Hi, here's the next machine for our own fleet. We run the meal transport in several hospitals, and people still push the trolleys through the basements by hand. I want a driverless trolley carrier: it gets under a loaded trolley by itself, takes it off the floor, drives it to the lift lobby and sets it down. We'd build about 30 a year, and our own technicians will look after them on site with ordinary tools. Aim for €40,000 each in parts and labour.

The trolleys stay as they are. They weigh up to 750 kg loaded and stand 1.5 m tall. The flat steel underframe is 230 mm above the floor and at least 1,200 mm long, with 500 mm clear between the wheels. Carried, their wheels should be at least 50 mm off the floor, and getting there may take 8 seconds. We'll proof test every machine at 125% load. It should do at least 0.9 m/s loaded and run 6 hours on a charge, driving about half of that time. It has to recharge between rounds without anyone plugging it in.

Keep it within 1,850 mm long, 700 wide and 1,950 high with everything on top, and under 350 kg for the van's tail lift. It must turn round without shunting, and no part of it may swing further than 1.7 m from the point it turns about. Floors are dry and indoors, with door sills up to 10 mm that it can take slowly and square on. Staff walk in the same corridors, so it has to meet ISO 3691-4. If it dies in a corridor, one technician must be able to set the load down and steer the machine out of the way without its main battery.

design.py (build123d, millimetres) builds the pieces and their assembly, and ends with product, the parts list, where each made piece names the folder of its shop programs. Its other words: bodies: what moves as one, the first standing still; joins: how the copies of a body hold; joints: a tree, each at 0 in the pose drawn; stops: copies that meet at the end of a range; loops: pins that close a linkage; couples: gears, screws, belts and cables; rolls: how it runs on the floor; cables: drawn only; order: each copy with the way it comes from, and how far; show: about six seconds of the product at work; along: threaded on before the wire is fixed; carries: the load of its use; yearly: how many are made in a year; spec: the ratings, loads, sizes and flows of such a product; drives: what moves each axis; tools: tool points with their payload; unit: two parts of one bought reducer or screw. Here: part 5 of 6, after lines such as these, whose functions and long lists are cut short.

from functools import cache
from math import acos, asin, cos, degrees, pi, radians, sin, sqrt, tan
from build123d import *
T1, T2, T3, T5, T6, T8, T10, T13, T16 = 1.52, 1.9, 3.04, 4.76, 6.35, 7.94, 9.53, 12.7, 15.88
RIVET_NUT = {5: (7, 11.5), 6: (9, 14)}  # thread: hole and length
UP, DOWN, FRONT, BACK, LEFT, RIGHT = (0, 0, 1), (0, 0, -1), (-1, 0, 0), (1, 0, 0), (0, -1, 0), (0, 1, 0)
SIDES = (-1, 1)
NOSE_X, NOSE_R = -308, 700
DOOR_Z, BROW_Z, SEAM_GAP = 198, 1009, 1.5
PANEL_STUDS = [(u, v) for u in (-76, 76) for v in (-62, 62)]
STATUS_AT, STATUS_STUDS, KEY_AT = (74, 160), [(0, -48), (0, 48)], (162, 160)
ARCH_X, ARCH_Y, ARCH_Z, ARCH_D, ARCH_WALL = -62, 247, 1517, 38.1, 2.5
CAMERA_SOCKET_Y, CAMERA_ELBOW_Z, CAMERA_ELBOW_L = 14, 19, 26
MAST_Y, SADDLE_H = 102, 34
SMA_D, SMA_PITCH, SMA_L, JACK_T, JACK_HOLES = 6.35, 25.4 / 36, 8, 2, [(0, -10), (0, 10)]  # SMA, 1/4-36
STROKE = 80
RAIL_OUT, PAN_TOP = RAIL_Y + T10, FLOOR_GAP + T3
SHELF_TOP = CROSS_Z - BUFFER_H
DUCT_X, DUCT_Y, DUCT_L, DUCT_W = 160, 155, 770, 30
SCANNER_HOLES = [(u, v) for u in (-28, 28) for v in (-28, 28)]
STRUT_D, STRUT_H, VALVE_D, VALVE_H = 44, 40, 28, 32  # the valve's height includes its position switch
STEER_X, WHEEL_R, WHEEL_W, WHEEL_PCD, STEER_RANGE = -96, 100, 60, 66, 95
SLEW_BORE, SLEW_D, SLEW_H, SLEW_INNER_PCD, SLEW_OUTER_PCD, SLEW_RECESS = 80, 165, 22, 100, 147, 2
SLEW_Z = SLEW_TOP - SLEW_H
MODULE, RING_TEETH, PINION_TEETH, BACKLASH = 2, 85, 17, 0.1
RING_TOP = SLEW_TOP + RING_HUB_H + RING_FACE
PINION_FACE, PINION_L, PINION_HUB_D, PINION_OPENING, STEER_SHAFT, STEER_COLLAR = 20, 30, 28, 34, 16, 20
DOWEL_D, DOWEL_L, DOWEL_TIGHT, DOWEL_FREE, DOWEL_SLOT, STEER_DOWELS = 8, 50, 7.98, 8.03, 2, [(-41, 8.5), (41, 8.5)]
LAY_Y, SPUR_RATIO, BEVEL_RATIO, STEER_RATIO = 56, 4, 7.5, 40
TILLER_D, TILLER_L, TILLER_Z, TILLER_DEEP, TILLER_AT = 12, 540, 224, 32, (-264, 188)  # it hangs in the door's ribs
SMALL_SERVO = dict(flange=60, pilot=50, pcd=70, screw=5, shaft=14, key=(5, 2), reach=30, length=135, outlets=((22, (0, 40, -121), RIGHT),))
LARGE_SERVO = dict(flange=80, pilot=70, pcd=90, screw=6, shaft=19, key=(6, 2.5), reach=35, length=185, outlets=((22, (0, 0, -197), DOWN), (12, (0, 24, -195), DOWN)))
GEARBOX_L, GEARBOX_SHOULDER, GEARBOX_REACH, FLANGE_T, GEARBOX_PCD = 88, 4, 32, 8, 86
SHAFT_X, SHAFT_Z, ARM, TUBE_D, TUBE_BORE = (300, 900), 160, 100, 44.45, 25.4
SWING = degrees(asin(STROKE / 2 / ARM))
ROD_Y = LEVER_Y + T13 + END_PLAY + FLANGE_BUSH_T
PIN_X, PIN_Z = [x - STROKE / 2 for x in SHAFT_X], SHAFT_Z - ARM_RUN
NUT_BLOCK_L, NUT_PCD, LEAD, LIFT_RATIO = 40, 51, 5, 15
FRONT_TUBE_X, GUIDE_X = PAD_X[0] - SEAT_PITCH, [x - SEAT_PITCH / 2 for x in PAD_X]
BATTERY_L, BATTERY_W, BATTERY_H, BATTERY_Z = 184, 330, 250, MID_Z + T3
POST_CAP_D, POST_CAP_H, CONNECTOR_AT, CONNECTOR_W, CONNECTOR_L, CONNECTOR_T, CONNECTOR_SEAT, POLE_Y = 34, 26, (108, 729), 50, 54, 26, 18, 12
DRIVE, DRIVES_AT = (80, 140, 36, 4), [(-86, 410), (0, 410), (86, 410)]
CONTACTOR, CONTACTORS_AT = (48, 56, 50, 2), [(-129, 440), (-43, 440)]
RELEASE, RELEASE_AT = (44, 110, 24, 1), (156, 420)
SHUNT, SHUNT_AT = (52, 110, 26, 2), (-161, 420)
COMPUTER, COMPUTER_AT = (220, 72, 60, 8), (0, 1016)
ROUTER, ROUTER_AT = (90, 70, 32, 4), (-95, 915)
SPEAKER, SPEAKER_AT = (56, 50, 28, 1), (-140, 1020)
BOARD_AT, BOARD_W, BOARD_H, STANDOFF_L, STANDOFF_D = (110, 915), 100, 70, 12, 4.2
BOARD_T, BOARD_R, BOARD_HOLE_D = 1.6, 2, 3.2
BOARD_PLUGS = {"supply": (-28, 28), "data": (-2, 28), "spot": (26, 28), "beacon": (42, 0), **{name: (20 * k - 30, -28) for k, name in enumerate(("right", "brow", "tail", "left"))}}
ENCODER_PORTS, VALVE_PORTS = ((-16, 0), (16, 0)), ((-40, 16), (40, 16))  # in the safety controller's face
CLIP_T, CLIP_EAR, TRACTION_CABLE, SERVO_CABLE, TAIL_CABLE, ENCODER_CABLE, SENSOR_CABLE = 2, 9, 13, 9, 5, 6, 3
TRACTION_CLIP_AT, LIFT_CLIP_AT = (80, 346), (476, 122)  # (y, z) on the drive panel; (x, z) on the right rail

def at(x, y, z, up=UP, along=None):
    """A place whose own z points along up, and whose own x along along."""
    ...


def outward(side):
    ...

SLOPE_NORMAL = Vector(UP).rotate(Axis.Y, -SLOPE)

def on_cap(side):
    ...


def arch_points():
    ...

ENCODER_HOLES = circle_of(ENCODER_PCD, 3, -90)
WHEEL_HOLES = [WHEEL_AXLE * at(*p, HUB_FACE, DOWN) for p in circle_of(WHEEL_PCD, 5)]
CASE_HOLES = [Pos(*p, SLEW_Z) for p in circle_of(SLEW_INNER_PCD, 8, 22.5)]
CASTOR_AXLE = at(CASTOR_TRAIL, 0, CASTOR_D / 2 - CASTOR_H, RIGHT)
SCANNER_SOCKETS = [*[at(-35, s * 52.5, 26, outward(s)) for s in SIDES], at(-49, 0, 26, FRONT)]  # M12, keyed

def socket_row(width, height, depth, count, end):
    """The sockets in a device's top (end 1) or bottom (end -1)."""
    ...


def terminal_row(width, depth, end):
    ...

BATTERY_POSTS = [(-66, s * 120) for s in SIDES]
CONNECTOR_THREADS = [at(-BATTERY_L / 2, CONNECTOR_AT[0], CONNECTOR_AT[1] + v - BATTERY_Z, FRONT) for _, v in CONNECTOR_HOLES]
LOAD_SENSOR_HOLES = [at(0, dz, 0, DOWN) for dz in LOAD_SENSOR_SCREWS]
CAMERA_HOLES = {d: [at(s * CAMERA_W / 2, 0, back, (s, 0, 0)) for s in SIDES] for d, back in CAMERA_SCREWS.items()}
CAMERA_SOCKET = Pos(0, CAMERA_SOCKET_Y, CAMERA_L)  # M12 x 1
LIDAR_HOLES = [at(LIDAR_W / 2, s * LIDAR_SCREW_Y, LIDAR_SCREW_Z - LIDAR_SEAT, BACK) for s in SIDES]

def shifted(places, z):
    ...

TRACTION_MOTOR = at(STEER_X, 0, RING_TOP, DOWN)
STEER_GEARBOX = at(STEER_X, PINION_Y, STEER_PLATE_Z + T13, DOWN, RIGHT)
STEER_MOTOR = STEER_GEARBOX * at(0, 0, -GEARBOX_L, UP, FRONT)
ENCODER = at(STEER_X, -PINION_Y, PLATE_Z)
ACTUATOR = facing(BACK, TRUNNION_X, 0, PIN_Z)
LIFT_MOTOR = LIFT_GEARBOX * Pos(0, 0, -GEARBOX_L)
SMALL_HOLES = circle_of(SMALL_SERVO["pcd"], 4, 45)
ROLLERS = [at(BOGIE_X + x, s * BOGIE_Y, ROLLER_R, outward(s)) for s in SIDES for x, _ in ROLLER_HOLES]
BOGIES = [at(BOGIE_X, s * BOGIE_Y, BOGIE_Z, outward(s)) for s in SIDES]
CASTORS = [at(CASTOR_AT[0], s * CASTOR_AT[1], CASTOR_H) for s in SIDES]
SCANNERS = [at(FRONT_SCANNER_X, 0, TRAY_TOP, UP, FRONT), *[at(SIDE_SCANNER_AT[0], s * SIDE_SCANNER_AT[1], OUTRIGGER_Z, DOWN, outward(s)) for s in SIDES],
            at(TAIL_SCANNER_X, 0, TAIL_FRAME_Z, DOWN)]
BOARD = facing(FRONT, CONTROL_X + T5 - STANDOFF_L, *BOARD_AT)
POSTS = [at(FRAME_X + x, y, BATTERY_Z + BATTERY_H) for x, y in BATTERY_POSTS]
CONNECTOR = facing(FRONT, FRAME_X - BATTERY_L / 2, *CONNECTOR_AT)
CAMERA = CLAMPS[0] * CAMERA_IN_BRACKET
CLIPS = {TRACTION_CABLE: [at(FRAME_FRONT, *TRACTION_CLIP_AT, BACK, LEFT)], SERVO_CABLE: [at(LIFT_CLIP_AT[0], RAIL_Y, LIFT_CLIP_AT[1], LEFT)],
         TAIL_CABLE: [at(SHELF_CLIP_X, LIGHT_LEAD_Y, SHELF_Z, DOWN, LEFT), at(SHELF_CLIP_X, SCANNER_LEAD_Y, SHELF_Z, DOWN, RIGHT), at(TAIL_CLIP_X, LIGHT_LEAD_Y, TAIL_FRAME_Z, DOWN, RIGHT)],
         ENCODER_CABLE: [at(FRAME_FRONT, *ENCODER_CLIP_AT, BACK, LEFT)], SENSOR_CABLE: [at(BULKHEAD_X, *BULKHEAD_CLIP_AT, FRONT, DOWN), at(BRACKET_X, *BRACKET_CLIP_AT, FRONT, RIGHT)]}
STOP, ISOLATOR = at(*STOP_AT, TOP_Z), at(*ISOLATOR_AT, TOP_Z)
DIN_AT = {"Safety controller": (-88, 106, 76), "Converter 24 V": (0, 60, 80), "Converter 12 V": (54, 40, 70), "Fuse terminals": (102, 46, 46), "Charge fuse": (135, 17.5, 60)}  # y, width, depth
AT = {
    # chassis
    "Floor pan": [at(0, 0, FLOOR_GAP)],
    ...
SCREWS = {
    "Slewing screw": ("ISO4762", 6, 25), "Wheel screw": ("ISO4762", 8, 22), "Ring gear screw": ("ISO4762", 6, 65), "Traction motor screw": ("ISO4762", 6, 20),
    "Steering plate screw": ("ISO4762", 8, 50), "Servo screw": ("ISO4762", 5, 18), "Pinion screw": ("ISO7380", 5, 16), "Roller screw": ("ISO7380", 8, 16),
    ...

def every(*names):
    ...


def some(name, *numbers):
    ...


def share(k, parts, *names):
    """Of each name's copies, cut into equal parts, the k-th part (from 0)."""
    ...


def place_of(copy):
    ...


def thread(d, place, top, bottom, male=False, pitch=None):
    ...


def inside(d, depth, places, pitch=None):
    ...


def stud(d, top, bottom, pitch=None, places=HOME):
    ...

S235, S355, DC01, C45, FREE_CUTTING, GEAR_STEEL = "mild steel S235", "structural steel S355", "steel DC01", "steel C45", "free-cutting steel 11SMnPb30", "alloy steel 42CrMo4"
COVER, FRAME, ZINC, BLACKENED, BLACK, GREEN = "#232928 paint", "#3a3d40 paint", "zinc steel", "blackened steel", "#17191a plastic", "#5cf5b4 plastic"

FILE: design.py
MADE = {
    (S355, FRAME): ["Chassis rail", "Bulkhead", "Front shelf", "Rear shelf", "Bogie lug", "Outrigger", "Castor seat", "Rail flange", "Band lug", "Jack pad", "Drive plate", "Arch shelf"],
    (S235, FRAME): ["Floor pan", "Cable duct", "Frame foot", "Front post", "Rear post", "Side rail", "Cross rail", "Battery tray", "Lock post", "Skirt post"],
    (S355, COVER): ["Deck plate", "Deck beam", "Track", "Column seat", "Wing shelf", "Arch foot"],
    (S235, COVER): ["Deck cross tube", "Pad cross tube", "Deck apron", "Tail frame", "Tail plate", "Trolley stop", "Sensor bracket", "Brow rib", "Door rib", "Arch"],
    (S355, "#3b4041 paint"): ["Load pad"],
    (DC01, COVER): ["Left wing", "Right wing", "Left wing cap", "Right wing cap", "Skirt", "Sill", "Door", "Door tongue", "Brow", "Console", "Arch collar", "Deck skirt",
                    "Left tail skirt", "Right tail skirt", "Skirt shelf"],
    ("aluminium 5052-H32", "#17191a paint"): ["Camera cheek"],
    (S355, ZINC): ["Steering plate", "Bogie plate", "Bogie hub", "Cross tube", "Crank arm", "Tie lever", "Tie rod", "Actuator bridge", "Trunnion lug", "Track keeper", "Bearing cap", "Stop plate"],
    (S235, ZINC): ["Scanner tray", "Levelling shim", "End disc", "Follower spacer", "Battery strap", "Battery stop"],
    (FREE_CUTTING, ZINC): ["Steering spacer", "Roller spacer", "Guide housing"],
    (GEAR_STEEL, BLACKENED): ["Ring gear", "Pinion"],  # from quenched and tempered bar
    (C45, BLACKENED): ["Roller axle", "Stub axle", "Bogie pin", "Trunnion pin", "Guide column", "Nut block"],
    ("aluminium 7075-T6", "aluminium"): ["Screw housing"],
    ("aluminium 5052-H32", "aluminium"): ["Drive panel", "Control panel"],
    ("stainless steel 304", "stainless steel"): ["Rear panel", "Type plate", "Bridge shim", "Panel shim"],
    ("stainless steel 303", "stainless steel"): ["Mast stem"],
    ("ABS", "#a8202c plastic"): ["Red cover"],
    ("ABS", BLACK): ["Coil bar"],
    ("acrylic", GREEN): ["Brow diffuser", "Tail diffuser"],
    ("PETG", GREEN): ["Side diffuser"],
    ("PETG", BLACK): ["Camera bracket", "Clamp cap", "Mast saddle", "Head", "Lamp hood", "Gear guard", "Gearbox blister"],
    ("FR4", "green"): ["Lamp board"],
}
STANDARD = {
    "Roller inner ring": "BEARING 6204", "Roller outer ring": "BEARING 6204", "Guide washer": "ISO7089 M6", "Drive plate washer": "ISO7089 M10", "Standoff": f"STANDOFF M3x{STANDOFF_L}",
    "Wing nut": "CLINCH M5", "Console nut": "CLINCH M5", "Cover nut": "CLINCH M4", "Collar nut": "CLINCH M4", "Lamp nut": "ISO4032 M8", "Stud nut": "ISO4032 M4", "Type plate nut": "ISO4032 M4", "Blister nut": "ISO4032 M4",
    "Steering dowel": f"ISO2338 {DOWEL_D}x{DOWEL_L}", "Coil insert": "INSERT M4x6",
    "Clamp insert": "INSERT M4x6", "Cheek insert": "INSERT M4x6", "Antenna insert": "INSERT M3x6", **{name: f"{standard} M{d}x{length}" for name, (standard, d, length) in SCREWS.items()},
}
STEEL, ALLOY, PLASTIC, PU = ("steel", "steel"), ("aluminium", "aluminium"), ("ABS", BLACK), ("TPU", "#b5651d plastic")
MOTOR, DEVICE, BRONZE = ("aluminium", "#1c1c1e paint"), ("PC-ABS V0", "#b9bcbf plastic"), ("phosphor bronze", "bronze")
CONTROL_THREAD = stud(22, 0, -14, 1.5)
SERVO_400 = "servo motor 48 V 400 W, 1.27 N m, 3000 rpm, 60 flange, with 24 V brake and absolute encoder"
GEARBOX_THREADS = inside(5, 14, [at(*p, -GEARBOX_L, DOWN) for p in SMALL_HOLES])
# What is sold as a unit: its name, then each part with (material, finish), grams and threads.
UNITS = {
    "sealed four-point slewing bearing 80 x 165 x 22": {"Slewing outer ring": (STEEL, 1450), "Slewing inner ring": (STEEL, 1150)},
    "upright wheel gearbox 30:1, spur and bevel, keyed clamp hub, three 12 mm tiller sockets, 800 kg wheel load": {
        "Wheel gearbox case": (("cast iron", "#4a5560 paint"), 7200, inside(6, 16, CASE_HOLES)), "Wheel gearbox input": (STEEL, 240),
        "Wheel gearbox layshaft": (STEEL, 410), "Wheel gearbox output": (STEEL, 2100, inside(8, 12.8, WHEEL_HOLES))},
    "drive wheel 200 x 60, polyurethane on iron, 800 kg": {"Drive rim": (("cast iron", "#6c7075 paint"), 3600), "Drive tyre": (PU, 620)},
    "servo motor 48 V 1 kW, 3.2 N m, 3000 rpm, 80 flange, with 24 V brake of 4 N m, sin/cos safety encoder and two flying leads": {"Traction stator": (MOTOR, 3300), "Traction rotor": (STEEL, 1100)},
    SERVO_400: {"Steering stator": (MOTOR, 1350), "Steering rotor": (STEEL, 450), "Lift stator": (MOTOR, 1350), "Lift rotor": (STEEL, 450)},
    f"planetary gearbox 60, {STEER_RATIO}:1, keyed clamp hub, {STEER_SHAFT} shaft in taper roller bearings for 3.2 kN radial load": {
        "Steering gearbox case": (ALLOY, 800, GEARBOX_THREADS + inside(5, FLANGE_T, [Pos(*p) for p in SMALL_HOLES])), "Steering gearbox input": (STEEL, 110),
        "Steering gearbox output": (STEEL, 400, inside(5, 13, [Pos(0, 0, GEARBOX_REACH)]))},
    f"planetary gearbox 60, {LIFT_RATIO}:1, keyed clamp hub": {"Lift gearbox case": (ALLOY, 800, GEARBOX_THREADS), "Lift gearbox input": (STEEL, 110), "Lift gearbox output": (STEEL, 400)},
    "absolute multiturn safety encoder 36, PL d, 24 V 1 W": {"Encoder case": (ALLOY, 150, inside(3, 11, [Pos(*p) for p in ENCODER_HOLES])), "Encoder shaft": (STEEL, 35)},
    f"measuring pinion, module {MODULE}, {PINION_TEETH} teeth, with clamp hub": {"Measuring pinion": (STEEL, 75)},
    "ball screw 25 x 5 with machined end and wiped flange nut": {"Ball screw": (STEEL, 830, stud(20, 12, 2, 1)), "Ball nut": (STEEL, 380)},
    "sealed angular-contact ball bearing 7204, 20 x 47 x 14": {"Thrust inner ring": (STEEL, 45), "Thrust outer ring": (STEEL, 65)},
    "shaft nut M20 x 1, 32 x 6, self-locking": {"Lock nut": (STEEL, 20, inside(20, 6, [Pos(0, 0, 6)], 1))},
    "bellows coupling 14/14 with clamp hubs, 30 N m": {"Coupling": (ALLOY, 140)},
    "cam follower KR40, sealed": {"Cam follower": (STEEL, 250, stud(18, -17.5, -36.5, 1.5))},  # its ring rolls on needles, and is drawn in one with the stud
    "thin nut M18 x 1.5": {"Follower nut": (STEEL, 26, inside(18, 9, [Pos(0, 0, 9)], 1.5))},
    "ISO 7379 shoulder screw 16 x 16, M12": {"Short shoulder screw": (STEEL, 76, stud(12, 0, -18))},
    "ISO 7379 shoulder screw 16 x 50, M12": {"Long shoulder screw": (STEEL, 130, stud(12, 0, -18))},
    "PTFE-lined plain bush 25 x 28 x 20": {name: (BRONZE, 19) for name in ("Bogie bush", "Tube bush")},
    "dry-running polymer plain bush 25 x 28 x 12": {"Guide bush": (("PA6-GF30", "#5a5d60 plastic"), 2)},
    "PTFE-lined flanged bush 16 x 18 x 12": {name: (BRONZE, 8) for name in ("Rod bush", "Lever bush", "Trunnion bush")},
    "thrust washer 16 x 30 x 1.5": {"Thrust washer": (BRONZE, 6)},

    "shim ring DIN 988 20 x 28 x 1": {"Roller shim": (STEEL, 2)},
    "shaft end washer 5.5 x 28 x 3": {"Pinion washer": (STEEL, 14)},
    "hardened thick washer DIN 6340 8.4 x 23 x 4": {"Arch washer": (("steel", BLACKENED), 11)},
    "spring pin ISO 8752 3 x 14": {"Stem pin": (("stainless steel 304", "stainless steel"), 0.5)},
    "rubber blanking grommet for a 36 hole": {"Rail plug": (("rubber EPDM", "black rubber"), 9)},
    "load roller 100 x 45, polyurethane on steel, 350 kg": {"Roller core": (STEEL, 950), "Roller tyre": (PU, 190)},
    # The castors press with 250 N, so that the drive wheel keeps its grip on a sill. With its valve shut, a castor stands rigid where it is. Their travel is no joint here
    "sprung swivel castor 80 x 40, polyurethane, 130 high, 300 kg, 250 N preload, 25 N/mm, 12 mm travel, on a hydraulic strut with a normally shut lock valve 24 V 8 W and its position switch": {
        "Castor plate": (("steel", ZINC), 980), "Castor fork": (("steel", ZINC), 1050), "Castor wheel": (PU, 520)},
    **{f"steel rivet nut M{d}, knurled, small head, for a {RIVET_NUT[d][0]} hole": {name: (("steel", ZINC), d - 3, [thread(d, Location(), -5, -RIVET_NUT[d][1])])} for d, name in ((5, "Small rivet nut"), (6, "Large rivet nut"))},
    **{f"rubber-lined P-clip for a {d} mm cable": {name: (("steel", ZINC), d)} for d, name in zip(CLIPS, ("Traction cable clip", "Lift cable clip", "Tail cable clip", "Encoder cable clip", "Sensor cable clip"))},
    "self-adhesive foam pad 50 x 30 x 4": {"Foam pad": (("foam", "black rubber"), 1)},
    "rubber buffer 25 x 20, M6 stud": {"Deck buffer": (("rubber NR", "black rubber"), 22, stud(6, 0, -12))},
    "inductive switch M12, 4 mm range, flush, 24 V PNP": {"Lift switch": (("brass", "chrome"), 25, stud(12, 40, 0, 1))},
    "thin nut M12 x 1": {"Switch nut": (("brass", "chrome"), 4, inside(12, 4, [Pos(0, 0, 4)], 1))},
    "safety laser scanner, PL d, 275 degrees, 24 V 4 W": {"Scanner body": (("aluminium", "#e8c21a paint"), 480, inside(5, 9, [at(*p, 0, DOWN) for p in SCANNER_HOLES])), "Scanner hood": (("PC", BLACK), 190)},
    "servo drive 48 V, 30 A, 80 A peak, CANopen, safe torque off, brake output with auxiliary release input": {"Servo drive": (MOTOR, 650)},
    "DC contactor 48 V 100 A, 24 V coil, mirror contact, with precharge": {"Contactor": (PLASTIC, 380)},
    "brake release unit with 24 V 1.2 Ah buffer battery, key switch and hold-to-run button": {"Brake release": (PLASTIC, 380)},
    "dynamic brake module: three normally closed contacts 25 A, 24 V coil, and three 1 ohm 50 W resistors in star": {"Dynamic brake": (ALLOY, 340)},
    "battery terminal fuse 80 A 80 V in an insulating holder, for an M8 post": {"Main fuse": (("PC-ABS V0", "#b02a20 plastic"), 70, inside(8, 10, [at(0, 0, 8, DOWN)]))},
    "insulating cap nut for an M8 battery post": {"Post cap": (PLASTIC, 25, inside(8, 10, [at(0, 0, 8, DOWN)]))},
    "keyed two-pole battery connector 120 A 80 V, touch-safe, socket and plug": {"Battery socket": (DEVICE, 90), "Battery plug": (DEVICE, 90)},
    "LiFePO4 battery 51.2 V 50 Ah with protection circuit, thermistor and CAN": {
        "Battery": (("steel", "#27446b paint"), 27000, stud(8, 18, 8, places=[Pos(*p, BATTERY_H) for p in BATTERY_POSTS]) + inside(4, 9, CONNECTOR_THREADS))},
    "wireless charging receiver electronics 58 V 15 A with CAN and enable input": {"Charger": (ALLOY, 2100)},
    "wireless charging coil 1 kW, potted": {"Charging coil": (PLASTIC, 1200)},
    "fanless computer 24 V 35 W with CAN, Ethernet switch and inertial sensor": {"Computer": (MOTOR, 1500)},
    "5G router 12 V 8 W": {"Router": (ALLOY, 320)},
    "signal speaker 24 V 5 W": {"Speaker": (PLASTIC, 110)},
    "top-hat rail EN 60715 35 x 7.5": {"Top-hat rail": (("steel", ZINC), 110)},
    "safety controller PL e with speed and angle monitor for two encoders, 24 V 6 W, rail clip": {"Safety controller": (("PC-ABS V0", "#e8c21a plastic"), 520)},
    "DC/DC converter 48 to 24 V 240 W, rail clip": {"Converter 24 V": (DEVICE, 570)},
    "DC/DC converter 48 to 12 V 60 W, rail clip": {"Converter 12 V": (DEVICE, 220)},
    "fused terminal block, four ways, rail clip": {"Fuse terminals": (DEVICE, 110)},
    "fuse holder 10 x 38 with a 20 A 80 V DC fuse, touch-safe, rail clip": {"Charge fuse": (DEVICE, 60)},
    "addressable RGB LED strip 24 V 1.5 W": {"Side light strip": (DEVICE, 4)},
    "addressable RGB LED strip 24 V 4 W": {"Tail light strip": (DEVICE, 9)},
    "addressable RGB LED strip 24 V 6 W": {"Brow light strip": (DEVICE, 14)},
    "blue spot warning lamp 24 V 6 W": {"Spot lamp": (MOTOR, 260, stud(8, 0, -14)), "Spot lens": (("PC", "#9aa5a3 plastic"), 20)},
    "captive panel lock M6, triangular key": {"Door lock": (("zinc", "stainless steel"), 14, stud(6, 0, -12))},
    "captive screw latch M6 with folding lever": {"Latch": (PLASTIC, 22, stud(6, 0, -16))},
    "photoelectric trolley sensor 24 V": {"Load sensor": (PLASTIC, 60, inside(4, 9, LOAD_SENSOR_HOLES))},
    "touch panel 5.7 inch, 24 V 8 W": {"Touch panel": (("aluminium", "#c4c6c8 paint"), 560, stud(4, 0, -9, places=[Pos(*p) for p in PANEL_STUDS])), "Touch screen": (("glass", "#6f7f8c plastic"), 30)},
    "charge and status display 24 V 1 W": {"Status display": (DEVICE, 60, stud(4, 0, -9, places=[Pos(*p) for p in STATUS_STUDS])), "Status window": (("PC", "#d2f7e6 plastic"), 3)},
    "push button 22 mm, green, 24 V": {"Start button": (("PC", "#2f7f62 plastic"), 35, CONTROL_THREAD)},
    "push button 22 mm, blue, 24 V": {"Reset button": (("PC", "#2b4fa8 plastic"), 35, CONTROL_THREAD)},
    "push button 22 mm, black, 24 V": {"Mode button": (PLASTIC, 35, CONTROL_THREAD)},
    "USB service socket 22 mm with a flat cap": {"Service socket": (("PC", "#6b7270 plastic"), 20, CONTROL_THREAD)},
    "self-adhesive legend plate 20 x 28": {"Legend plate": (("ABS", "white plastic"), 1)},
    "key switch 22 mm, 24 V": {"Key switch": (("zinc", "stainless steel"), 60, CONTROL_THREAD)},
    "emergency stop button 22 mm, two break contacts": {"Stop button base": (("PC", "#e8c21a plastic"), 40, CONTROL_THREAD), "Stop button head": (("PC", "#c8232c plastic"), 12)},
    "ring nut M22 x 1.5": {"Ring nut": (PLASTIC, 3, inside(22, 6, [Pos(0, 0, 6)], 1.5))},
    "mushroom knob for an emergency disconnect": {"Disconnect knob": (("PC", "#c8232c plastic"), 30, inside(8, 6, [at(0, 0, 0, DOWN)]))},
    "emergency battery disconnect switch 80 V 125 A with auxiliary contact": {"Disconnect switch": (PLASTIC, 380, stud(22, 8, 0, 1.5) + stud(8, 21, 15))},
    "time-of-flight depth camera 24 V 12 W": {"Camera body": (("aluminium", "#2c6fb5 paint"), 440, [t for d, places in CAMERA_HOLES.items() for t in inside(d, 10, places)] + stud(12, 8, 0, 1, [CAMERA_SOCKET])),
                                             "Camera front": (("PC", BLACK), 40)},
    "angled M12 plug, moulded on the camera's lead": {"Camera plug": (PLASTIC, 18, inside(12, 8, [at(0, 0, 0, DOWN)], 1))},
    "addressable RGB ring beacon 92, 24 V 3 W, with flying lead": {"Beacon base": (PLASTIC, 50), "Beacon lens": (("PC", GREEN), 130)},
    "navigation lidar, 360 degrees, 24 V 10 W, with flying lead and RJ45 plug": {"Lidar base": (MOTOR, 520, inside(4, 10, LIDAR_HOLES)), "Lidar window": (("acrylic", "#d0203f plastic"), 180), "Lidar cap": (PLASTIC, 30)},
    "rubber cable grommet for a 20 hole": {"Grommet": (("rubber EPDM", "black rubber"), 1)},
    "rubber grommet for a 16 hole": {"Tiller grommet": (("rubber EPDM", "black rubber"), 1)},
    "tommy bar 12 x 540 with a head, chrome-vanadium steel": {"Tiller": (("steel", "chrome"), 500)},
    "rubber cable grommet for a 30 hole": {"Panel grommet": (("rubber EPDM", "black rubber"), 3)},
    "long rubber cable grommet for a 44 hole": {"Plate grommet": (("rubber EPDM", "black rubber"), 8)},
    "SMA flange jack, 50 ohm, on a coaxial lead with SMA plug": {"Antenna jack": (("brass", "brass"), 9, stud(SMA_D, JACK_T + SMA_L, JACK_T, SMA_PITCH))},
    "5G whip antenna with SMA plug": {"Antenna": (PLASTIC, 30, inside(SMA_D, SMA_L, [at(0, 0, 0, DOWN)], SMA_PITCH))},
}
pieces = {name: {"folder": name.lower().replace(" ", "_"), "material": material, "finish": finish} for (material, finish), names in MADE.items() for name in names}
BRIGHT = ["Deck skirt screw", "Pad screw", "Tail plate screw", "Red cover screw", "Camera pivot screw", "Camera lock screw", "Cheek screw", "Collar screw", "Rear panel screw", "Type plate screw", "Hanger screw", "Lidar screw"]
pieces |= {name: {"bought": size, **({"finish": "stainless steel"} if name in BRIGHT else {})} for name, size in STANDARD.items()}
pieces |= {name: {"bought": unit, "material": look[0], "finish": look[1], "grams": grams, **({"threads": threads[0]} if threads else {})}
           for unit, parts in UNITS.items() for name, (look, grams, *threads) in parts.items()}

# ---------------------------------------------------------------- what moves as one
SIDE_NAMES, END_NAMES = ("left", "right"), ("front", "rear")
ROLLER_NAMES = [f"{side} {end} roller" for side in SIDE_NAMES for end in END_NAMES]
bodies = {
    "frame": ["Floor pan-1"],
    "steering": every("Slewing inner ring", "Wheel gearbox case", "Ring gear", "Ring gear screw", "Steering stop screw", "Traction stator", "Traction motor screw"),
    "drive wheel": every("Wheel gearbox output", "Drive rim", "Drive tyre", "Wheel screw"),
    "layshaft": every("Wheel gearbox layshaft"),
    "traction rotor": every("Traction rotor", "Wheel gearbox input"),
    "pinion": every("Steering gearbox output", "Pinion", "Pinion washer", "Pinion screw"),
    "encoder": every("Encoder shaft", "Measuring pinion"),
    "steering rotor": every("Steering rotor", "Steering gearbox input"),
    "deck": every("Deck plate", "Deck beam", "Deck cross tube", "Pad cross tube", "Deck apron", "Track", "Track keeper", "Keeper screw", "Column seat", "Guide column", "Stop plate", "Column screw",
                  "Trolley stop", "Sensor bracket", "Load sensor", "Load sensor screw", "Load pad", "Pad screw", "Deck skirt", "Deck skirt screw")
    + share(1, 2, "Large rivet nut") + ["Sensor cable clip-2", "Clip screw-8"],
    "front crank": share(0, 2, "Cross tube", "Tube bush", "Cam follower", "Follower spacer", "Follower nut", "Thrust washer") + some("Crank arm", 1, 2) + every("Tie lever", "Short shoulder screw"),
    "rear crank": share(1, 2, "Cross tube", "Tube bush", "Cam follower", "Follower spacer", "Follower nut") + some("Crank arm", 3, 4, 5, 6) + every("Lever bush"),
    "actuator": every("Screw housing", "Bearing cap", "Cap screw", "Thrust outer ring", "Trunnion bush", "Lift gearbox case", "Lift stator") + every("Servo screw")[4:],
    "nut": every("Nut block", "Ball nut", "Nut screw", "Long shoulder screw") + share(1, 2, "Thrust washer"),
    "ball screw": every("Ball screw", "Thrust inner ring", "Lock nut", "Coupling", "Lift gearbox output"),
    "lift rotor": every("Lift rotor", "Lift gearbox input"),
    **{name: share(k, 4, "Roller core", "Roller tyre", "Roller outer ring") for k, name in enumerate(ROLLER_NAMES)},
}
for k, side in enumerate(SIDE_NAMES):
    bodies[f"{side} bogie"] = share(k, 2, "Bogie hub", "Bogie bush", "Bogie plate", "Roller axle", "Roller inner ring", "Roller spacer", "Roller shim", "End disc", "Roller screw")
    bodies[f"{side} tie rod"] = share(k, 2, "Tie rod", "Rod bush")
    bodies[f"{side} castor"] = share(k, 2, "Castor fork")
    bodies[f"{side} castor wheel"] = share(k, 2, "Castor wheel")


def hinge(name, base, point, axis, moves=None, **more):
    return {"name": name, "type": "hinge", "on": base, "moves": moves or name, "at": tuple(point), "axis": axis, **more}


joints = [
    hinge("steering", "frame", (STEER_X, 0, SLEW_Z + SLEW_H / 2), UP, range=[-STEER_RANGE, STEER_RANGE]),  # the stop screws meet the steering plate 1.4 degrees further on
    hinge("traction", "steering", (STEER_X, 0, WHEEL_R), LEFT, "drive wheel"),
    hinge("layshaft", "steering", (STEER_X, LAY_Y, 190), UP),
    hinge("traction rotor", "steering", (STEER_X, 0, RING_TOP), UP),
    hinge("pinion", "frame", STEER_GEARBOX.position, UP),
    hinge("encoder", "frame", ENCODER.position, UP),
    hinge("steering rotor", "frame", STEER_MOTOR.position, UP),
    {"name": "lift", "type": "slide", "on": "frame", "moves": "deck", "at": (GUIDE_X[0], 0, SHELF_TOP), "axis": UP, "range": [0, STROKE]},
    *[hinge(f"{end} crank", "frame", (x, 0, SHAFT_Z), LEFT, range=[0, 2 * SWING]) for end, x in zip(END_NAMES, SHAFT_X)],
    hinge("actuator", "frame", ACTUATOR.position, RIGHT, range=[0, 3.5]),
    {"name": "nut", "type": "slide", "on": "actuator", "moves": "nut", "at": (PIN_X[1], 0, PIN_Z), "axis": BACK, "range": [0, STROKE]},
    hinge("ball screw", "actuator", ACTUATOR.position, BACK),
    hinge("lift rotor", "actuator", LIFT_MOTOR.position, BACK),
]
for k, (s, side) in enumerate(zip(SIDES, SIDE_NAMES)):
    joints += [
        hinge(f"{side} tie rod", "front crank", (PIN_X[0], s * (ROD_Y + T13 / 2), PIN_Z), RIGHT, range=[0, 2 * SWING]),
        hinge(f"{side} bogie", "frame", BOGIES[k].position, RIGHT, range=[-4, 4], holds_by="load"),  # it rocks where a sill lifts one roller; the floor ends its range, not a stop
        *[hinge(ROLLER_NAMES[2 * k + j], f"{side} bogie", ROLLERS[2 * k + j].position, LEFT) for j in (0, 1)],
        hinge(f"{side} castor", "frame", CASTORS[k].position, UP),
        hinge(f"{side} castor wheel", f"{side} castor", (CASTORS[k] * CASTOR_AXLE).position, LEFT),
    ]


# ---------------------------------------------------------------- joins
def joined(kind, firsts, seconds):
    """Each of firsts with its share of seconds."""
    return [[a, seconds[k * len(seconds) // len(firsts)], kind] for k, a in enumerate(firsts)]


def welded(firsts, seconds):
    return [[a, b, "weld"] for a in firsts for b in seconds]


joins = [
    # MAG welds of chassis, tower frame, cross tubes, bridge and deck. The rails are welded on a gauge.
    *welded(every("Floor pan", "Bulkhead", "Front shelf", "Rear shelf"), every("Chassis rail")), *welded(every("Cable duct", "Bulkhead"), every("Floor pan")),
    *joined("weld", every("Outrigger"), every("Chassis rail")), *joined("weld", every("Castor seat"), every("Chassis rail")), *welded(every("Bogie lug"), every("Rear shelf")),
    *[join for name in ("Rail flange", "Band lug", "Jack pad") for join in joined("weld", every(name), every("Chassis rail"))], *joined("weld", every("Skirt post"), every("Outrigger")),
    *[join for k in (0, 1) for join in welded(share(k, 2, "Front post", "Rear post"), share(k, 2, "Frame foot") + every("Side rail")[k::2])],
    *welded(every("Cross rail")[::2], every("Front post")), *welded(every("Cross rail")[1::2], every("Rear post")), *welded(every("Battery tray"), some("Cross rail", 1, 2)),
    *joined("weld", every("Arch shelf"), some("Side rail", 3, 4)), *welded(every("Arch foot"), every("Arch")), *welded(every("Lock post"), ["Cross rail-3"]),
    *welded(some("Crank arm", 1, 2) + every("Tie lever"), ["Cross tube-1"]), *welded(some("Crank arm", 3, 4, 5, 6), ["Cross tube-2"]), *welded(every("Trunnion lug"), every("Actuator bridge")),
    *welded(every("Trolley stop", "Sensor bracket"), every("Deck plate")), *welded(every("Deck cross tube", "Pad cross tube", "Deck apron"), every("Deck beam")),
    *joined("weld", every("Column seat"), some("Deck cross tube", 3, 2)), *joined("weld", every("Column seat"), every("Pad cross tube")),
    *welded(every("Left tail skirt", "Right tail skirt"), every("Tail frame")), *welded(every("Left tail skirt"), every("Right tail skirt")),
    *joined("weld", every("Track"), some("Deck cross tube", 1, 2)),
    *joined("weld", every("Bogie plate")[1::2], every("Bogie hub")),
    # TIG welds of the covers, ground flush
    *joined("weld", every("Left wing cap", "Right wing cap"), every("Left wing", "Right wing")), *welded(every("Console", "Brow rib"), every("Brow")), *welded(every("Door rib", "Door tongue"), every("Door")),
    *joined("weld", every("Wing shelf"), every("Left wing", "Right wing")), *welded(every("Skirt shelf"), every("Skirt")),
    # Wrapped bushes and bearing rings; the bushes are sold oversize for an H7 bore, and drawn as fitted
    *joined("press", every("Bogie bush"), every("Bogie hub")), *joined("press", every("Tube bush"), every("Cross tube")), *joined("press", every("Guide bush"), every("Guide housing")),
    *joined("press", every("Rod bush"), every("Tie rod")), *joined("press", every("Lever bush"), some("Crank arm", 5, 6)), *joined("press", every("Trunnion bush"), every("Screw housing")),
    *joined("press", every("Roller outer ring"), every("Roller core")),
    *joined("press", every("Steering dowel"), every("Drive plate")),
    # Spring pins are sold oversize, and drawn as fitted
    *joined("press", every("Stem pin"), every("Mast stem")), *joined("press", every("Stem pin"), every("Mast saddle", "Head")),
    # Nuts and standoffs are clinched, inserts melted in by their knurls, and grommets held by their lips
    *joined("press", every("Wing nut"), every("Left wing", "Right wing")), *joined("press", every("Cover nut"), every("Right wing")), *joined("press", every("Collar nut"), every("Left wing cap", "Right wing cap")),
    *joined("press", every("Console nut"), every("Console")), *joined("press", every("Standoff"), every("Control panel")),
    *joined("press", every("Clamp insert"), every("Camera bracket", "Mast saddle")), *joined("press", every("Cheek insert"), every("Camera bracket")),
    *joined("press", every("Antenna insert"), every("Head")), *joined("press", every("Grommet"), every("Arch")), *joined("press", every("Panel grommet"), every("Control panel")),
    *joined("press", every("Plate grommet"), every("Drive plate")), *joined("press", every("Rail plug"), every("Chassis rail")), *joined("press", every("Coil insert"), every("Coil bar")),
    *joined("press", every("Tiller grommet"), every("Door rib")), ["Tiller-1", "Tiller grommet-2", "rests"],
    # Rivet nuts are upset behind the tube's wall
    *joined("crimp", every("Small rivet nut"), [*some("Front post", 1, 1, 2, 2), *some("Rear post", 1, 1, 1, 2, 2, 2, 1, 2), *some("Cross rail", 1, 1, 3, 3), *some("Side rail", 1, 1, 3, 3, 4, 4)]),
    *joined("crimp", every("Large rivet nut"), some("Side rail", 1, 2) + every("Rear post") + some("Pad cross tube", 1, 1, 2, 2)),
    *joined("glue", every("Touch screen"), every("Touch panel")),  # bonded by the panel's maker, and sold with it
    # Every screw in the steering, the wheels and the lift goes in with medium threadlocker, which no join names
    *joined("clamp", every("Traction rotor", "Steering rotor", "Lift rotor"), every("Wheel gearbox input", "Steering gearbox input", "Lift gearbox input")),
    *joined("clamp", every("Ball screw", "Lift gearbox output"), every("Coupling")), *joined("clamp", every("Encoder shaft"), every("Measuring pinion")),
    *joined("snap", every(*DIN_AT), every("Top-hat rail")),
    *joined("glue", every("Side diffuser", "Brow diffuser", "Tail diffuser"), every("Left wing", "Right wing", "Brow", "Left tail skirt")),
    *joined("glue", every("Side light strip", "Brow light strip", "Tail light strip"), every("Side diffuser", "Brow diffuser", "Tail diffuser")), *joined("glue", every("Legend plate"), every("Console")),
    *joined("glue", every("Foam pad"), every("Battery strap")), *joined("glue", every("Beacon base"), every("Mast stem")),
]


# ---------------------------------------------------------------- order of assembly
def put(copies, way=None, travel=0, **more):
    return {"put": copies, **({"from": tuple(way), "travel": travel} if way is not None else {}), **more}


def axial(copies, travel=None, sign=1):
    """Steps that bring copies in along their own z, one step for each direction."""
    ways = {}
    for copy in copies:
        ways.setdefault(tuple(round(sign * v, 6) + 0 for v in place_of(copy).z_axis.direction), []).append(copy)
    return [put(group, way, travel or SCREWS[group[0].rpartition("-")[0]][2] + 2) for way, group in ways.items()]


def from_sides(copies, travel):
    return [put([copy], outward(SIDES[k % 2]), travel) for k, copy in enumerate(copies)]


def group(name, *steps):
    return {"group": name, "steps": list(steps)}


def roller_steps(k):
    return group(ROLLER_NAMES[k], put(share(k, 4, "Roller core", "Roller tyre")), *axial(share(2 * k, 8, "Roller inner ring", "Roller outer ring"), 20, -1),
                 *axial(share(k, 4, "Roller spacer"), 40), *axial(share(2 * k + 1, 8, "Roller inner ring", "Roller outer ring"), 20))


def bogie_steps(k):
    out, inward, own = outward(SIDES[k]), outward(-SIDES[k]), lambda *names: share(k, 2, *names)
    return [roller_steps(2 * k), roller_steps(2 * k + 1),
            group(f"{SIDE_NAMES[k]} bogie", put(own("Bogie hub")), put(own("Bogie plate")[1:], out, 20), put(own("Bogie bush")[:1], inward, 25), put(own("Bogie bush")[1:], out, 25),
                  put(own("Roller axle"), out, 70), put(own("Roller shim")[1::2], inward, 65), *[put([f"@{name}"], inward, 65) for name in ROLLER_NAMES[2 * k:2 * k + 2]],
                  put(own("Roller shim")[::2], inward, 20), put(own("Bogie plate")[:1], inward, 20), put(own("End disc"), inward, 10), *axial(own("Roller screw"))),
            put([f"@{SIDE_NAMES[k]} bogie"], DOWN, 120)]


def crank_steps(k):
    levers, arms = (every("Tie lever"), some("Crank arm", 1, 2)) if k == 0 else (some("Crank arm", 5, 6), some("Crank arm", 3, 4))
    return [group(f"{END_NAMES[k]} crank", put(share(k, 2, "Cross tube")), *from_sides(levers + arms, 140), *axial(share(k, 2, "Tube bush"), 25),
                  *(axial(every("Lever bush"), 16, -1) if k else []), *axial(share(k, 2, "Cam follower"), 40), *axial(share(k, 2, "Follower spacer"), 26), *axial(share(k, 2, "Follower nut"), 20)),
            put([f"@{END_NAMES[k]} crank"], UP, 180), *axial(share(k, 2, "Stub axle"), 36, -1), *axial(share(k, 3, "Axle screw"))]


def wing_steps(k):
    name, own, inward = f"{SIDE_NAMES[k].capitalize()} wing", lambda *names: share(k, 2, *names), outward(-SIDES[k])
    return [group(f"{SIDE_NAMES[k]} cap", put(every(f"{name} cap")), *axial(own("Collar nut"), 3)),
            group(f"{SIDE_NAMES[k]} wing", put(every(name)), put([f"@{SIDE_NAMES[k]} cap"], UP, 30), put(own("Wing shelf"), DOWN, 30), *axial(own("Wing nut"), 3), *axial(own("Skirt screw")[:2]),
                  put(own("Side diffuser"), inward, 10), put(own("Side light strip"), inward, 10),
                  put(every("Cover nut"), inward, 3) if k else put(["@coil"], inward, 100), put(own("Red cover"), outward(SIDES[k]), 40), *axial(own("Red cover screw"))),
            put([f"@{SIDE_NAMES[k]} wing"], outward(SIDES[k]), 110),
            *[put(share(2 * k + j, 4, "Wing screw"), path=[(0, -48 * SIDES[k], 0), (100 * end, 0, 0)]) for j, end in enumerate(SIDES)], *axial(own("Band screw"))]


order = [
    # chassis weldment
    put(every("Floor pan")), *from_sides(every("Chassis rail"), 30), put(every("Bulkhead"), UP, 140), put(every("Cable duct"), UP, 180),
    put(every("Front shelf", "Rear shelf"), UP, 70), put(every("Bogie lug"), DOWN, 110), put(every("Outrigger"), DOWN, 100), *from_sides(every("Castor seat"), 130),
    *from_sides(every("Rail flange"), 50), put(every("Band lug", "Jack pad"), DOWN, 20), put(every("Skirt post"), UP, 30),
    put(every("Drive plate"), UP, 30), *axial(every("Drive plate washer"), 10), *axial(every("Drive plate screw")),
    *axial(every("Plate grommet"), 22), *axial(every("Lift cable clip") + some("Tail cable clip", 1, 2) + ["Sensor cable clip-1"], 20), *axial(some("Clip screw", 2, 3, 4, 7)),
    # steering
    put(every("Slewing outer ring", "Slewing inner ring"), DOWN, 240), *axial(every("Slewing screw")), put(every("Ring gear"), UP, 50), *axial(every("Steering stop screw")),
    put(every("Encoder case", "Encoder shaft"), DOWN, 270), *axial(every("Encoder screw")), put(every("Measuring pinion"), UP, 40), put(every("Gear guard"), UP, 40), *axial(every("Guard screw")),
    group("steering drive", put(every("Steering plate")), put(every("Steering gearbox case", "Steering gearbox input", "Steering gearbox output"), UP, 40), *axial(every("Steering gearbox screw")),
          put(every("Pinion"), DOWN, 35), *axial(every("Pinion washer"), 10), *axial(every("Pinion screw")), put(every("Steering stator", "Steering rotor"), UP, 40), *axial(share(0, 3, "Servo screw"))),
    put(every("Steering dowel"), UP, 55), put(every("Steering spacer"), UP, 45), put(["@steering drive"], UP, 250), *axial(every("Steering plate screw")),
    # traction: the motor's clamp hub is tightened from behind, through drive plate and ring gear
    group("wheel gearbox", put(every("Wheel gearbox case", "Wheel gearbox input", "Wheel gearbox layshaft", "Wheel gearbox output")), put(every("Drive rim", "Drive tyre"), LEFT, 100), *axial(every("Wheel screw"))),
    put(["@wheel gearbox"], DOWN, 290), *axial(every("Ring gear screw")), put(every("Traction stator", "Traction rotor"), UP, 280), *axial(every("Traction motor screw")),
    # castors and scanners
    *[put(share(k, 2, "Castor plate", "Castor fork", "Castor wheel"), DOWN, 190) for k in (0, 1)], *axial(every("Castor screw")),
    *[put(share(k + 1, 4, "Scanner body", "Scanner hood"), outward(s), 110) for k, s in enumerate(SIDES)], *axial(every("Side scanner screw")),
    group("front scanner", put(every("Scanner tray")), put(share(0, 4, "Scanner body", "Scanner hood"), UP, 20), *axial(every("Front scanner screw")), put(every("Levelling shim"), UP, 20)),
    put(["@front scanner"], DOWN, 180), *axial(every("Tray screw")),
    # lift
    group("bridge", put(every("Actuator bridge")), put(every("Trunnion lug"), DOWN, 30)),
    group("actuator", put(every("Ball screw", "Ball nut")), put(every("Nut block"), BACK, 150), *axial(every("Nut screw")), put(every("Bearing cap"), FRONT, 90),
          *[put(share(k, 2, "Thrust inner ring", "Thrust outer ring"), FRONT, 80) for k in (0, 1)], put(every("Lock nut"), FRONT, 55), put(every("Coupling"), FRONT, 30),
          put(every("Screw housing"), FRONT, 110), *axial(every("Cap screw")), put(every("Lift gearbox case", "Lift gearbox input", "Lift gearbox output"), FRONT, 40), *axial(share(2, 3, "Servo screw"), 100),
          put(every("Lift stator", "Lift rotor"), FRONT, 40), *axial(share(1, 3, "Servo screw")), *axial(every("Trunnion bush"), 14, -1), put(["@bridge"], UP, 80),
          *axial(every("Trunnion pin"), 25, -1), *axial(every("Trunnion screw"))),
    put(["@actuator"], UP, 170), put(every("Bridge shim"), UP, 30), *axial(every("Bridge screw")), *crank_steps(0), *crank_steps(1),
    *[step for k, side in enumerate(SIDE_NAMES) for step in (group(f"{side} tie rod", put(share(k, 2, "Tie rod")), *axial(share(k, 2, "Rod bush"), 16, -1)), put([f"@{side} tie rod"], BACK, 1080))],
    *axial(every("Thrust washer"), 10), *axial(every("Short shoulder screw"), 52), *axial(every("Long shoulder screw"), 72), *axial(every("Rail plug"), 14),
    *bogie_steps(0), *bogie_steps(1), *axial(every("Bogie pin"), 110, -1), *axial(share(2, 3, "Axle screw")),
    *[step for k, end in enumerate(END_NAMES) for step in (group(f"{end} guide", put(share(k, 2, "Guide housing")), put(share(k, 2, "Guide bush"), UP, 25)),
                                                           put([f"@{end} guide"], UP, 40))],
    put(every("Deck buffer", "Lift switch"), UP, 50), put(every("Switch nut"), UP, 50),
    # deck frame: with the lid off, each guide is screwed down where its column has put it
    group("deck", put(every("Deck cross tube", "Pad cross tube")), *from_sides(every("Deck beam"), 30), put(every("Column seat"), UP, 30), put(every("Deck apron"), BACK, 20), put(every("Track"), DOWN, 130),
          *axial(share(1, 2, "Large rivet nut"), 16)),
    put(["@deck"], UP, 250), put(every("Track keeper"), DOWN, 100), *axial(every("Keeper screw")), put(every("Guide column"), DOWN, 190), put(every("Stop plate"), DOWN, 50), *axial(every("Column screw")),
    *axial(every("Guide washer"), 55), *axial(every("Guide screw"), 75),
    # tail
    group("tail", put(every("Tail frame")), put(every("Left tail skirt"), BACK, 100), put(every("Right tail skirt"), BACK, 100), put(every("Tail diffuser"), BACK, 50), put(every("Tail light strip"), DOWN, 170),
          put(share(3, 4, "Scanner body", "Scanner hood"), DOWN, 170), *axial(every("Tail scanner screw")), put(["Tail cable clip-3"], DOWN, 170), *axial(["Clip screw-5"])),
    put(["@tail"], UP, 180), *axial(every("Riser screw")),
    # tower frame
    group("tower frame", put(every("Frame foot")), put(every("Front post", "Rear post"), UP, 30), *from_sides(every("Side rail"), 50), put(every("Cross rail")[::2], FRONT, 50), put(every("Cross rail")[1::2], BACK, 50),
          put(every("Battery tray"), UP, 30), put(every("Arch shelf"), UP, 30), put(every("Lock post"), FRONT, 30),
          *axial(every("Small rivet nut") + some("Large rivet nut", 3, 4), 16), *[put(some("Large rivet nut", k + 1), path=[(0, 0, 20), (0, 100 * s, 0)]) for k, s in enumerate(SIDES)]),
    put(["@tower frame"], UP, 300), *axial(every("Foot screw")),
    # the arch with its head is bolted on before the wings, whose caps slide round its legs
    group("plugged camera", put(every("Camera body", "Camera front")), *axial(every("Camera plug"), 12)),
    group("camera", put(every("Camera bracket")), *axial(share(0, 2, "Clamp insert"), 10), *axial(every("Cheek insert"), 10), *from_sides(every("Camera cheek"), 20), *axial(every("Cheek screw")),
          put(["@plugged camera"], -CAMERA.z_axis.direction, 100), *axial(every("Camera pivot screw", "Camera lock screw"))),
    group("head", put(every("Head")), *axial(every("Antenna insert"), 12), *axial(every("Antenna jack"), 12), *axial(every("Jack screw")), *axial(every("Antenna"), 12)),
    group("stem", put(every("Mast stem")), *axial(every("Stem pin"), 10)),
    group("mast", put(every("Mast saddle")), *axial(share(1, 2, "Clamp insert"), 10), put(["@stem"], UP, 20), *axial(share(0, 2, "Stem screw"), 45), put(every("Beacon base", "Beacon lens"), UP, 75),
          put(["@head"], UP, 30), *axial(share(1, 2, "Stem screw"), 70), put(every("Lidar base", "Lidar window", "Lidar cap"), UP, 45), *axial(every("Lidar screw"))),
    group("arch", put(every("Arch")), put(every("Arch foot"), DOWN, 20), *axial(every("Grommet"), 10), put(["@camera"], FRONT, 40), put(["Clamp cap-1"], BACK, 40), put(["@mast"], UP, 40), put(["Clamp cap-2"], DOWN, 40), *axial(every("Clamp screw"), 30)),
    put(["@arch"], UP, 200), *axial(every("Arch washer"), 10), *axial(every("Arch screw")),
    # wings and electrics
    group("strap", put(every("Battery strap")), put(every("Foam pad"), DOWN, 20)), put(["@strap"], path=[(0, 0, 10), (0, -460, 0)]), put(every("Charger"), LEFT, 30), *axial(every("Charger screw")),
    *[group(f"coil bar {k + 1}", put(share(k, 2, "Coil bar")), *axial(share(k, 2, "Coil insert"), 10)) for k in (0, 1)],
    group("coil", put(every("Charging coil")), put(["@coil bar 1"], LEFT, 15), put(["@coil bar 2"], LEFT, 15), *axial(every("Coil screw"))), *wing_steps(0), *wing_steps(1),
    group("drive panel", put(every("Drive panel")), *axial(every("Servo drive", "Contactor", "Brake release", "Dynamic brake", "Traction cable clip", "Encoder cable clip"), 20), *axial(every("Drive screw") + some("Clip screw", 1, 6))),
    put(["@drive panel"], FRONT, 80), *axial(every("Drive panel screw")),
    group("battery", put(every("Battery")), put(every("Post cap", "Main fuse"), UP, 25), put(every("Battery socket", "Battery plug"), FRONT, 20), *axial(every("Socket screw"))),
    put(["@battery"], FRONT, 280), put(every("Battery stop"), FRONT, 40), *axial(every("Battery stop screw")),
    *[put([copy], path=[(0, 0, 300), (0, -60 * s, 0), (200, 0, 0)]) for copy, s in zip(every("Strap screw"), SIDES)],
    group("control panel", put(every("Control panel")), *axial(every("Standoff"), 14, -1), *axial(every("Panel grommet"), 10), *axial(every("Computer", "Router", "Speaker", "Top-hat rail", "Lamp board"), 80),
          *axial(every("Device screw", "Rail screw", "Board screw")), *axial(every(*DIN_AT), 70)),
    put(["@control panel"], path=[(0, 0, 340), (-300, 0, 0)]), put(every("Panel shim"), UP, 100), *axial(every("Control panel screw")),
    group("spot lamp", put(every("Lamp hood")), put(every("Spot lamp", "Spot lens"), FRONT, 80), *axial(every("Lamp nut"), 15)), put(["@spot lamp"], FRONT, 70), *axial(every("Hood screw")),
    # covers
    group("skirt", put(every("Skirt")), put(every("Skirt shelf"), UP, 20)), put(["@skirt"], FRONT, 90), *axial(every("Skirt shelf screw")), put(every("Sill"), FRONT, 70), *axial(some("Skirt screw", 3, 6)),
    *[put([copy], on_cap(s).y_axis.direction * -s, 70) for copy, s in zip(every("Arch collar"), SIDES)], *axial(every("Collar screw")),
    group("console", put(every("Brow")), put(every("Brow rib"), BACK, 40), put(every("Console"), UP, 30), *axial(every("Console nut"), 5), put(every("Brow diffuser"), FRONT, 20), put(every("Brow light strip"), BACK, 40),
          *axial(every("Touch panel", "Touch screen"), 40), *axial(every("Status display", "Status window"), 30), put(every("Stud nut"), path=[tuple(SLOPE_NORMAL * -40), (300, 0, 0)]),
          *axial(every("Start button", "Reset button", "Mode button", "Service socket", "Legend plate", "Key switch"), 50), put(every("Stop button base", "Stop button head"), UP, 50),
          put(every("Disconnect switch"), DOWN, 30), *axial(every("Ring nut"), 42), put(every("Disconnect knob"), UP, 15)),
    put(["@console"], UP, 200), *axial(every("Brow screw"), 50),
    group("rear panel", put(every("Rear panel")), put(every("Type plate", "Gearbox blister"), BACK, 10), *axial(every("Type plate screw", "Blister screw")), *axial(every("Type plate nut", "Blister nut"), 10)),
    *axial(every("Hanger screw")), put(["@rear panel"], path=[(5.5, 0, 0), (0, 0, 220), (100, 0, 0)]),
    *axial(every("Rear panel screw")), *axial(every("Latch"), 20),
    group("door", put(every("Door")), put(every("Door rib", "Door tongue"), BACK, 50), *axial(every("Tiller grommet"), 10), put(every("Tiller"), path=[(0, 0, TILLER_L + 10)])),
    put(["@door"], FRONT, 100, turn={"at": (NOSE_X, 0, DOOR_Z - SEAM_GAP), "axis": LEFT, "angle": 15}, path=[(0, 0, 14), (-100, 0, 0)]), *axial(every("Door lock"), 15),
    group("lid", put(every("Deck plate")), put(every("Trolley stop", "Sensor bracket"), UP, 20), put(every("Load sensor"), BACK, 30), *axial(every("Load sensor screw")),
          *axial(["Sensor cable clip-2"], 20), *axial(["Clip screw-8"])),
    put(["@lid"], UP, 30), put(every("Tail plate", "Load pad"), UP, 20), *axial(every("Tail plate screw", "Pad screw")), *from_sides(every("Deck skirt"), 20), *axial(every("Deck skirt screw")),
]

# ---------------------------------------------------------------- cables
# Rails:  48 V drives  battery 51.2 V, 100 A for 10 s > 80 A fuse on its plus post > keyed connector > emergency disconnect > contactors K1 and K2 in series > the drives' DC link (all 10 mm2)
#         48 V control disconnect (10 mm2) > fused terminals, 10 A > both converters
#         charging     receiver 58 V, 15 A (4 mm2) > 20 A fuse > the battery's side of the disconnect (10 mm2). The knob parts every load from both sources, and its auxiliary contact stops the charger.
#         24 V, 10 A   converter > safety controller (and through it scanners, encoders, switches, coils, castor valves, drive logic and brakes), computer, lamp board
#         12 V, 5 A    converter > router
# Motors: one hybrid cable each carries phases, 24 V brake and encoder. Traction 26 A, 65 A peak: drive 2, 4 mm2; its two leads are fixed in the motor, and plugged at their far ends.
#         Steering and lift 11 A, 22 A peak: drives 3 and 1, 1.5 mm2. Each drive has the brake output; one bus cable chains CAN, safe torque off and the auxiliary release.
# Pins:   from the robot's right, a drive has minus, minus, plus, plus above, and bus out, motor, bus in and a spare below. A contactor has its main terminals on the right, and its coil's on the left.
# Speed:  the traction motor's safety encoder and the encoder on the ring gear each have a lead of their own to the safety controller. From wheel speed and steering angle it picks the scanners'
#         fields, keeps corners under 0.05 g, and shrinks the tail and side fields for a trolley only under 0.3 m/s. Sills are 10 mm at most, and are taken square at 0.3 m/s.
# Stop:   a person in a field makes the drives brake on a ramp that the safety controller watches; torque goes off at standstill, and the robot starts again by itself 2 s after the field is clear.
#         The deck moves only while the side fields, which run along its skirts, are clear.
#         The stop button's two break contacts, the key and a missed ramp remove torque and drop K1 and K2; the brakes close, and the blue button resets it.
#         Lift switches, trolley sensor and buttons use the controller's plain inputs.
# Roll:   the castors' valves are open only with the deck down, or on a straight run while the inertial sensor reads under 0.5 degrees of roll. They are shut for lifting, in every turn and stop,
#         and without power; then a castor at its rating and the bogies resist 1,340 N m. The deck lifts only when the side scanners find the trolley's wheels within 20 of the centre line.
#         Each valve's position switch tells the safety controller that the valve is shut. Without both signals the deck lifts no trolley, and a loaded robot brakes in line instead of turning.
# Rescue: the brake release has its own 24 V battery, which the bus keeps charged. Its key opens the brakes of wheel and steering. The tiller from the door goes into a socket of the wheel's gearbox,
#         and swings 50 degrees each way with 110 N at most, so that the dead robot can be steered and pushed. The release's button opens the lift's brake. Whenever K1 is off, the dynamic brake
#         lies across the lift motor's phases: 750 kg sink at 6 mm/s, with the motor at 1,040 rpm and 13 W in each resistor.
# Data:   lidar, camera, touch panel, display, speaker, service socket, router, battery, charger and lamp board hang on the computer, which feeds the first five through the same cables.
#         Each light strip and the beacon has a data line of its own from the lamp board. The head's leads go in plug first, from the head down.
# The traction motor's leads are torsion types (360 degrees a metre): they twist from their clips to the motor, though they are drawn bending at the end alone
# The looms in the tower are tied to the posts every 150; those ties are left off
RED, DARK, ORANGE, GREY = "#b02a20 rubber", "black rubber", "#d9731a rubber", "#77797c rubber"


def cable(d, finish, *way):
    """Runs from plug to plug round corners of three diameters' radius. At a body's name it hangs free, and goes on along that body."""
    runs = [("frame", [])]
    for stop in way:
        if isinstance(stop, str):
            runs.append((stop, []))
        else:
            runs[-1][1].append(stop.position if isinstance(stop, Location) else Vector(stop))
    points = []
    for body, corners in runs:
        ways = [(b - a).normalized() for a, b in zip(corners, corners[1:])]
        run = [(corners[0], ways[0])]
        for corner, before, after in zip(corners[1:], ways, ways[1:]):
            reach = (3 * d + 0.5) * tan(radians(before.get_angle(after)) / 2)
            run += [(corner - before * reach, before), (corner + after * reach, after)]
        run += [(corners[-1], ways[-1])]
        points += [[body, tuple(p), tuple(v)] for k, (p, v) in enumerate(run) if k == 0 or (p - run[k - 1][0]).length > 2 or k == len(run) - 1]
    return {"d": d, "finish": finish, "through": points}


def out(place, length):
    return place * Pos(0, 0, length)


def device_plugs(name, size, copy=0):
    """The floors of a device's sockets: the lower row, then the upper."""
    return [[out(AT[name][copy] * place, -6) for place in socket_row(*size, end)] for end in SIDES]

def rail_plugs(name):
    return [[out(AT[name][0] * place, -6) for place in terminal_row(*DIN_AT[name][1:], end)] for end in SIDES]


def in_clip(d, number, **moved):
    """A point on the straight run through a clip."""
    middle = (CLIPS[d][number] * Pos(0, 0, d / 2 + CLIP_T)).position
    return tuple(moved.get(name, value) for name, value in zip("xyz", middle))


def on_post(number):
    """Where a lead leaves the cap of a battery post."""
    return POSTS[number] * Pos(-POST_CAP_D / 2, 0, 15)


def pole(side, end):
    """Where a lead enters the battery's socket (end 1) or leaves its plug (end -1); plus is on side 1."""
    return CONNECTOR * Pos(-side * POLE_Y, end * CONNECTOR_L, CONNECTOR_T / 2)


def up_the_arch(side, x, inward, end_y):
    """Corners inside the arch, from below a leg to the top bar, set off its centre line."""
    (_, foot_y, _), (_, knee_y, knee_z), (_, top_y, top_z) = arch_points()[:2:-1]
    corners = [(foot_y - inward, BROW_Z - 10), (knee_y - inward, knee_z), (top_y + 11 - inward, top_z - 44), (top_y - 8 - inward / 2, top_z - 13 - inward), (top_y - 44, top_z - inward), (end_y, top_z - inward)]
    return [(ARCH_X + x, side * y, z) for y, z in corners]


LIFT_DRIVE, TRACTION_DRIVE, STEERING_DRIVE = (device_plugs("Servo drive", DRIVE, k) for k in range(3))
K1, K2 = (device_plugs("Contactor", CONTACTOR, k) for k in range(2))
RESCUE, SHORTING, PC, MODEM, HORN = (device_plugs(*device) for device in (("Brake release", RELEASE), ("Dynamic brake", SHUNT), ("Computer", COMPUTER), ("Router", ROUTER), ("Speaker", SPEAKER)))
SAFETY, RAIL_24, RAIL_12, FUSES, CHARGE_FUSE = (rail_plugs(name) for name in DIN_AT)
LAMPS = {name: BOARD * Pos(*p, BOARD_T) for name, p in BOARD_PLUGS.items()}
SCANNER_PLUGS = [[out(place * socket, -6) for socket in SCANNER_SOCKETS] for place in SCANNERS]
TRACTION_GLAND, ENCODER_GLAND, STEERING_PLUG, LIFT_PLUG = (motor * at(*mouth, way) for motor, size in ((TRACTION_MOTOR, LARGE_SERVO), (STEER_MOTOR, SMALL_SERVO), (LIFT_MOTOR, SMALL_SERVO)) for _, mouth, way in size["outlets"])
SPEED_PORT, ANGLE_PORT, LEFT_VALVE_PORT, RIGHT_VALVE_PORT = (AT["Safety controller"][0] * Pos(*p, DIN_AT["Safety controller"][2] - 6) for p in ENCODER_PORTS + VALVE_PORTS)
VALVE_PLUGS = shifted(CASTORS, STRUT_H + VALVE_H - 6)
CAMERA_LEAD = CAMERA * CAMERA_SOCKET * at(0, CAMERA_ELBOW_L, CAMERA_ELBOW_Z, RIGHT)
ISOLATOR_STUD = lambda side, way: out(ISOLATOR * at(0, 20 * side, -T2 - 68, way), 4)
BEHIND = lambda place, depth: place * at(0, 0, -depth, DOWN)
ON_MAST = lambda x, y, z: (ARCH_X + x, MAST_Y + y, z)
LANE = lambda x, y, z: (x, DUCT_Y + y, PAN_TOP + z)
cables = [
    cable(TRACTION_CABLE, ORANGE, TRACTION_DRIVE[0][1], (*tuple(TRACTION_DRIVE[0][1].position)[:2], 284), in_clip(TRACTION_CABLE, 0, z=284), in_clip(TRACTION_CABLE, 0, z=390), (-180, 62, 534), (-146, 37, 534), "steering", out(TRACTION_GLAND, 6), TRACTION_GLAND),  # traction motor
    cable(SERVO_CABLE, ORANGE, STEERING_DRIVE[0][1], (-273, 95.5, 304), (-272, 172, 304), (-204, 172, 304), (-204, 172, 516), (-204, 102, 515), STEERING_PLUG),  # steering motor
    cable(SERVO_CABLE, ORANGE, LIFT_DRIVE[0][1], (-273, -76.5, 316), (-263, -149, 316), SHORTING[0][0]),  # lift drive to the dynamic brake
    cable(SERVO_CABLE, ORANGE, SHORTING[0][1], (-263, -173, 301), (-216, -150, 301), (-216, -96, 301), (-216, -96, 240), (-216, 136, 240), (-12, 136, 240), (-12, 136, 68), (60, 136, 68), (100, 136, 68), LANE(DUCT_X - 10, -7, 7), LANE(LIFT_CLIP_AT[0], -7, 7), in_clip(SERVO_CABLE, 0, z=100), in_clip(SERVO_CABLE, 0, z=162), (LIFT_CLIP_AT[0], 105, 162), "actuator", out(LIFT_PLUG, 6), LIFT_PLUG),  # lift motor
    cable(7, RED, on_post(1), (-229, 120, 828), pole(1, 1)),  # fuse to the battery's socket
    cable(7, DARK, on_post(0), (-229, -120, 828), (-229, 96, 828), pole(-1, 1)),  # minus post to the battery's socket
    cable(7, RED, pole(1, -1), (-229, 120, 620), (-229, 173, 620), (-168, 173, 620), (-168, 300, 620), (-168, 300, 1076), (-168, -20, 1076), (-46, -20, 1076), ISOLATOR_STUD(-1, DOWN)),  # battery plus to disconnect
    cable(7, RED, ISOLATOR_STUD(1, DOWN), (-46, 20, 1076), (-160, 20, 1076), (-160, 288, 1076), (-160, 288, 504), (-160, -116, 504), (-207, -118, 504), K1[1][1]),  # disconnect to K1
    cable(7, RED, K1[0][1], (-207, -118, 388), (-207, -32, 388), K2[0][1]),  # K1 to K2
    cable(7, RED, K2[1][1], (-207, -32, 512), (-273, -10, 512), TRACTION_DRIVE[1][2]),  # K2 to the DC link
    cable(7, DARK, pole(-1, -1), (-229, 96, 610), (-273, 10, 570), TRACTION_DRIVE[1][1]),  # battery minus to the DC link
    cable(7, DARK, TRACTION_DRIVE[1][0], (-273, 28, 504), (-273, 96, 504), STEERING_DRIVE[1][1]),  # DC link minus to the steering drive
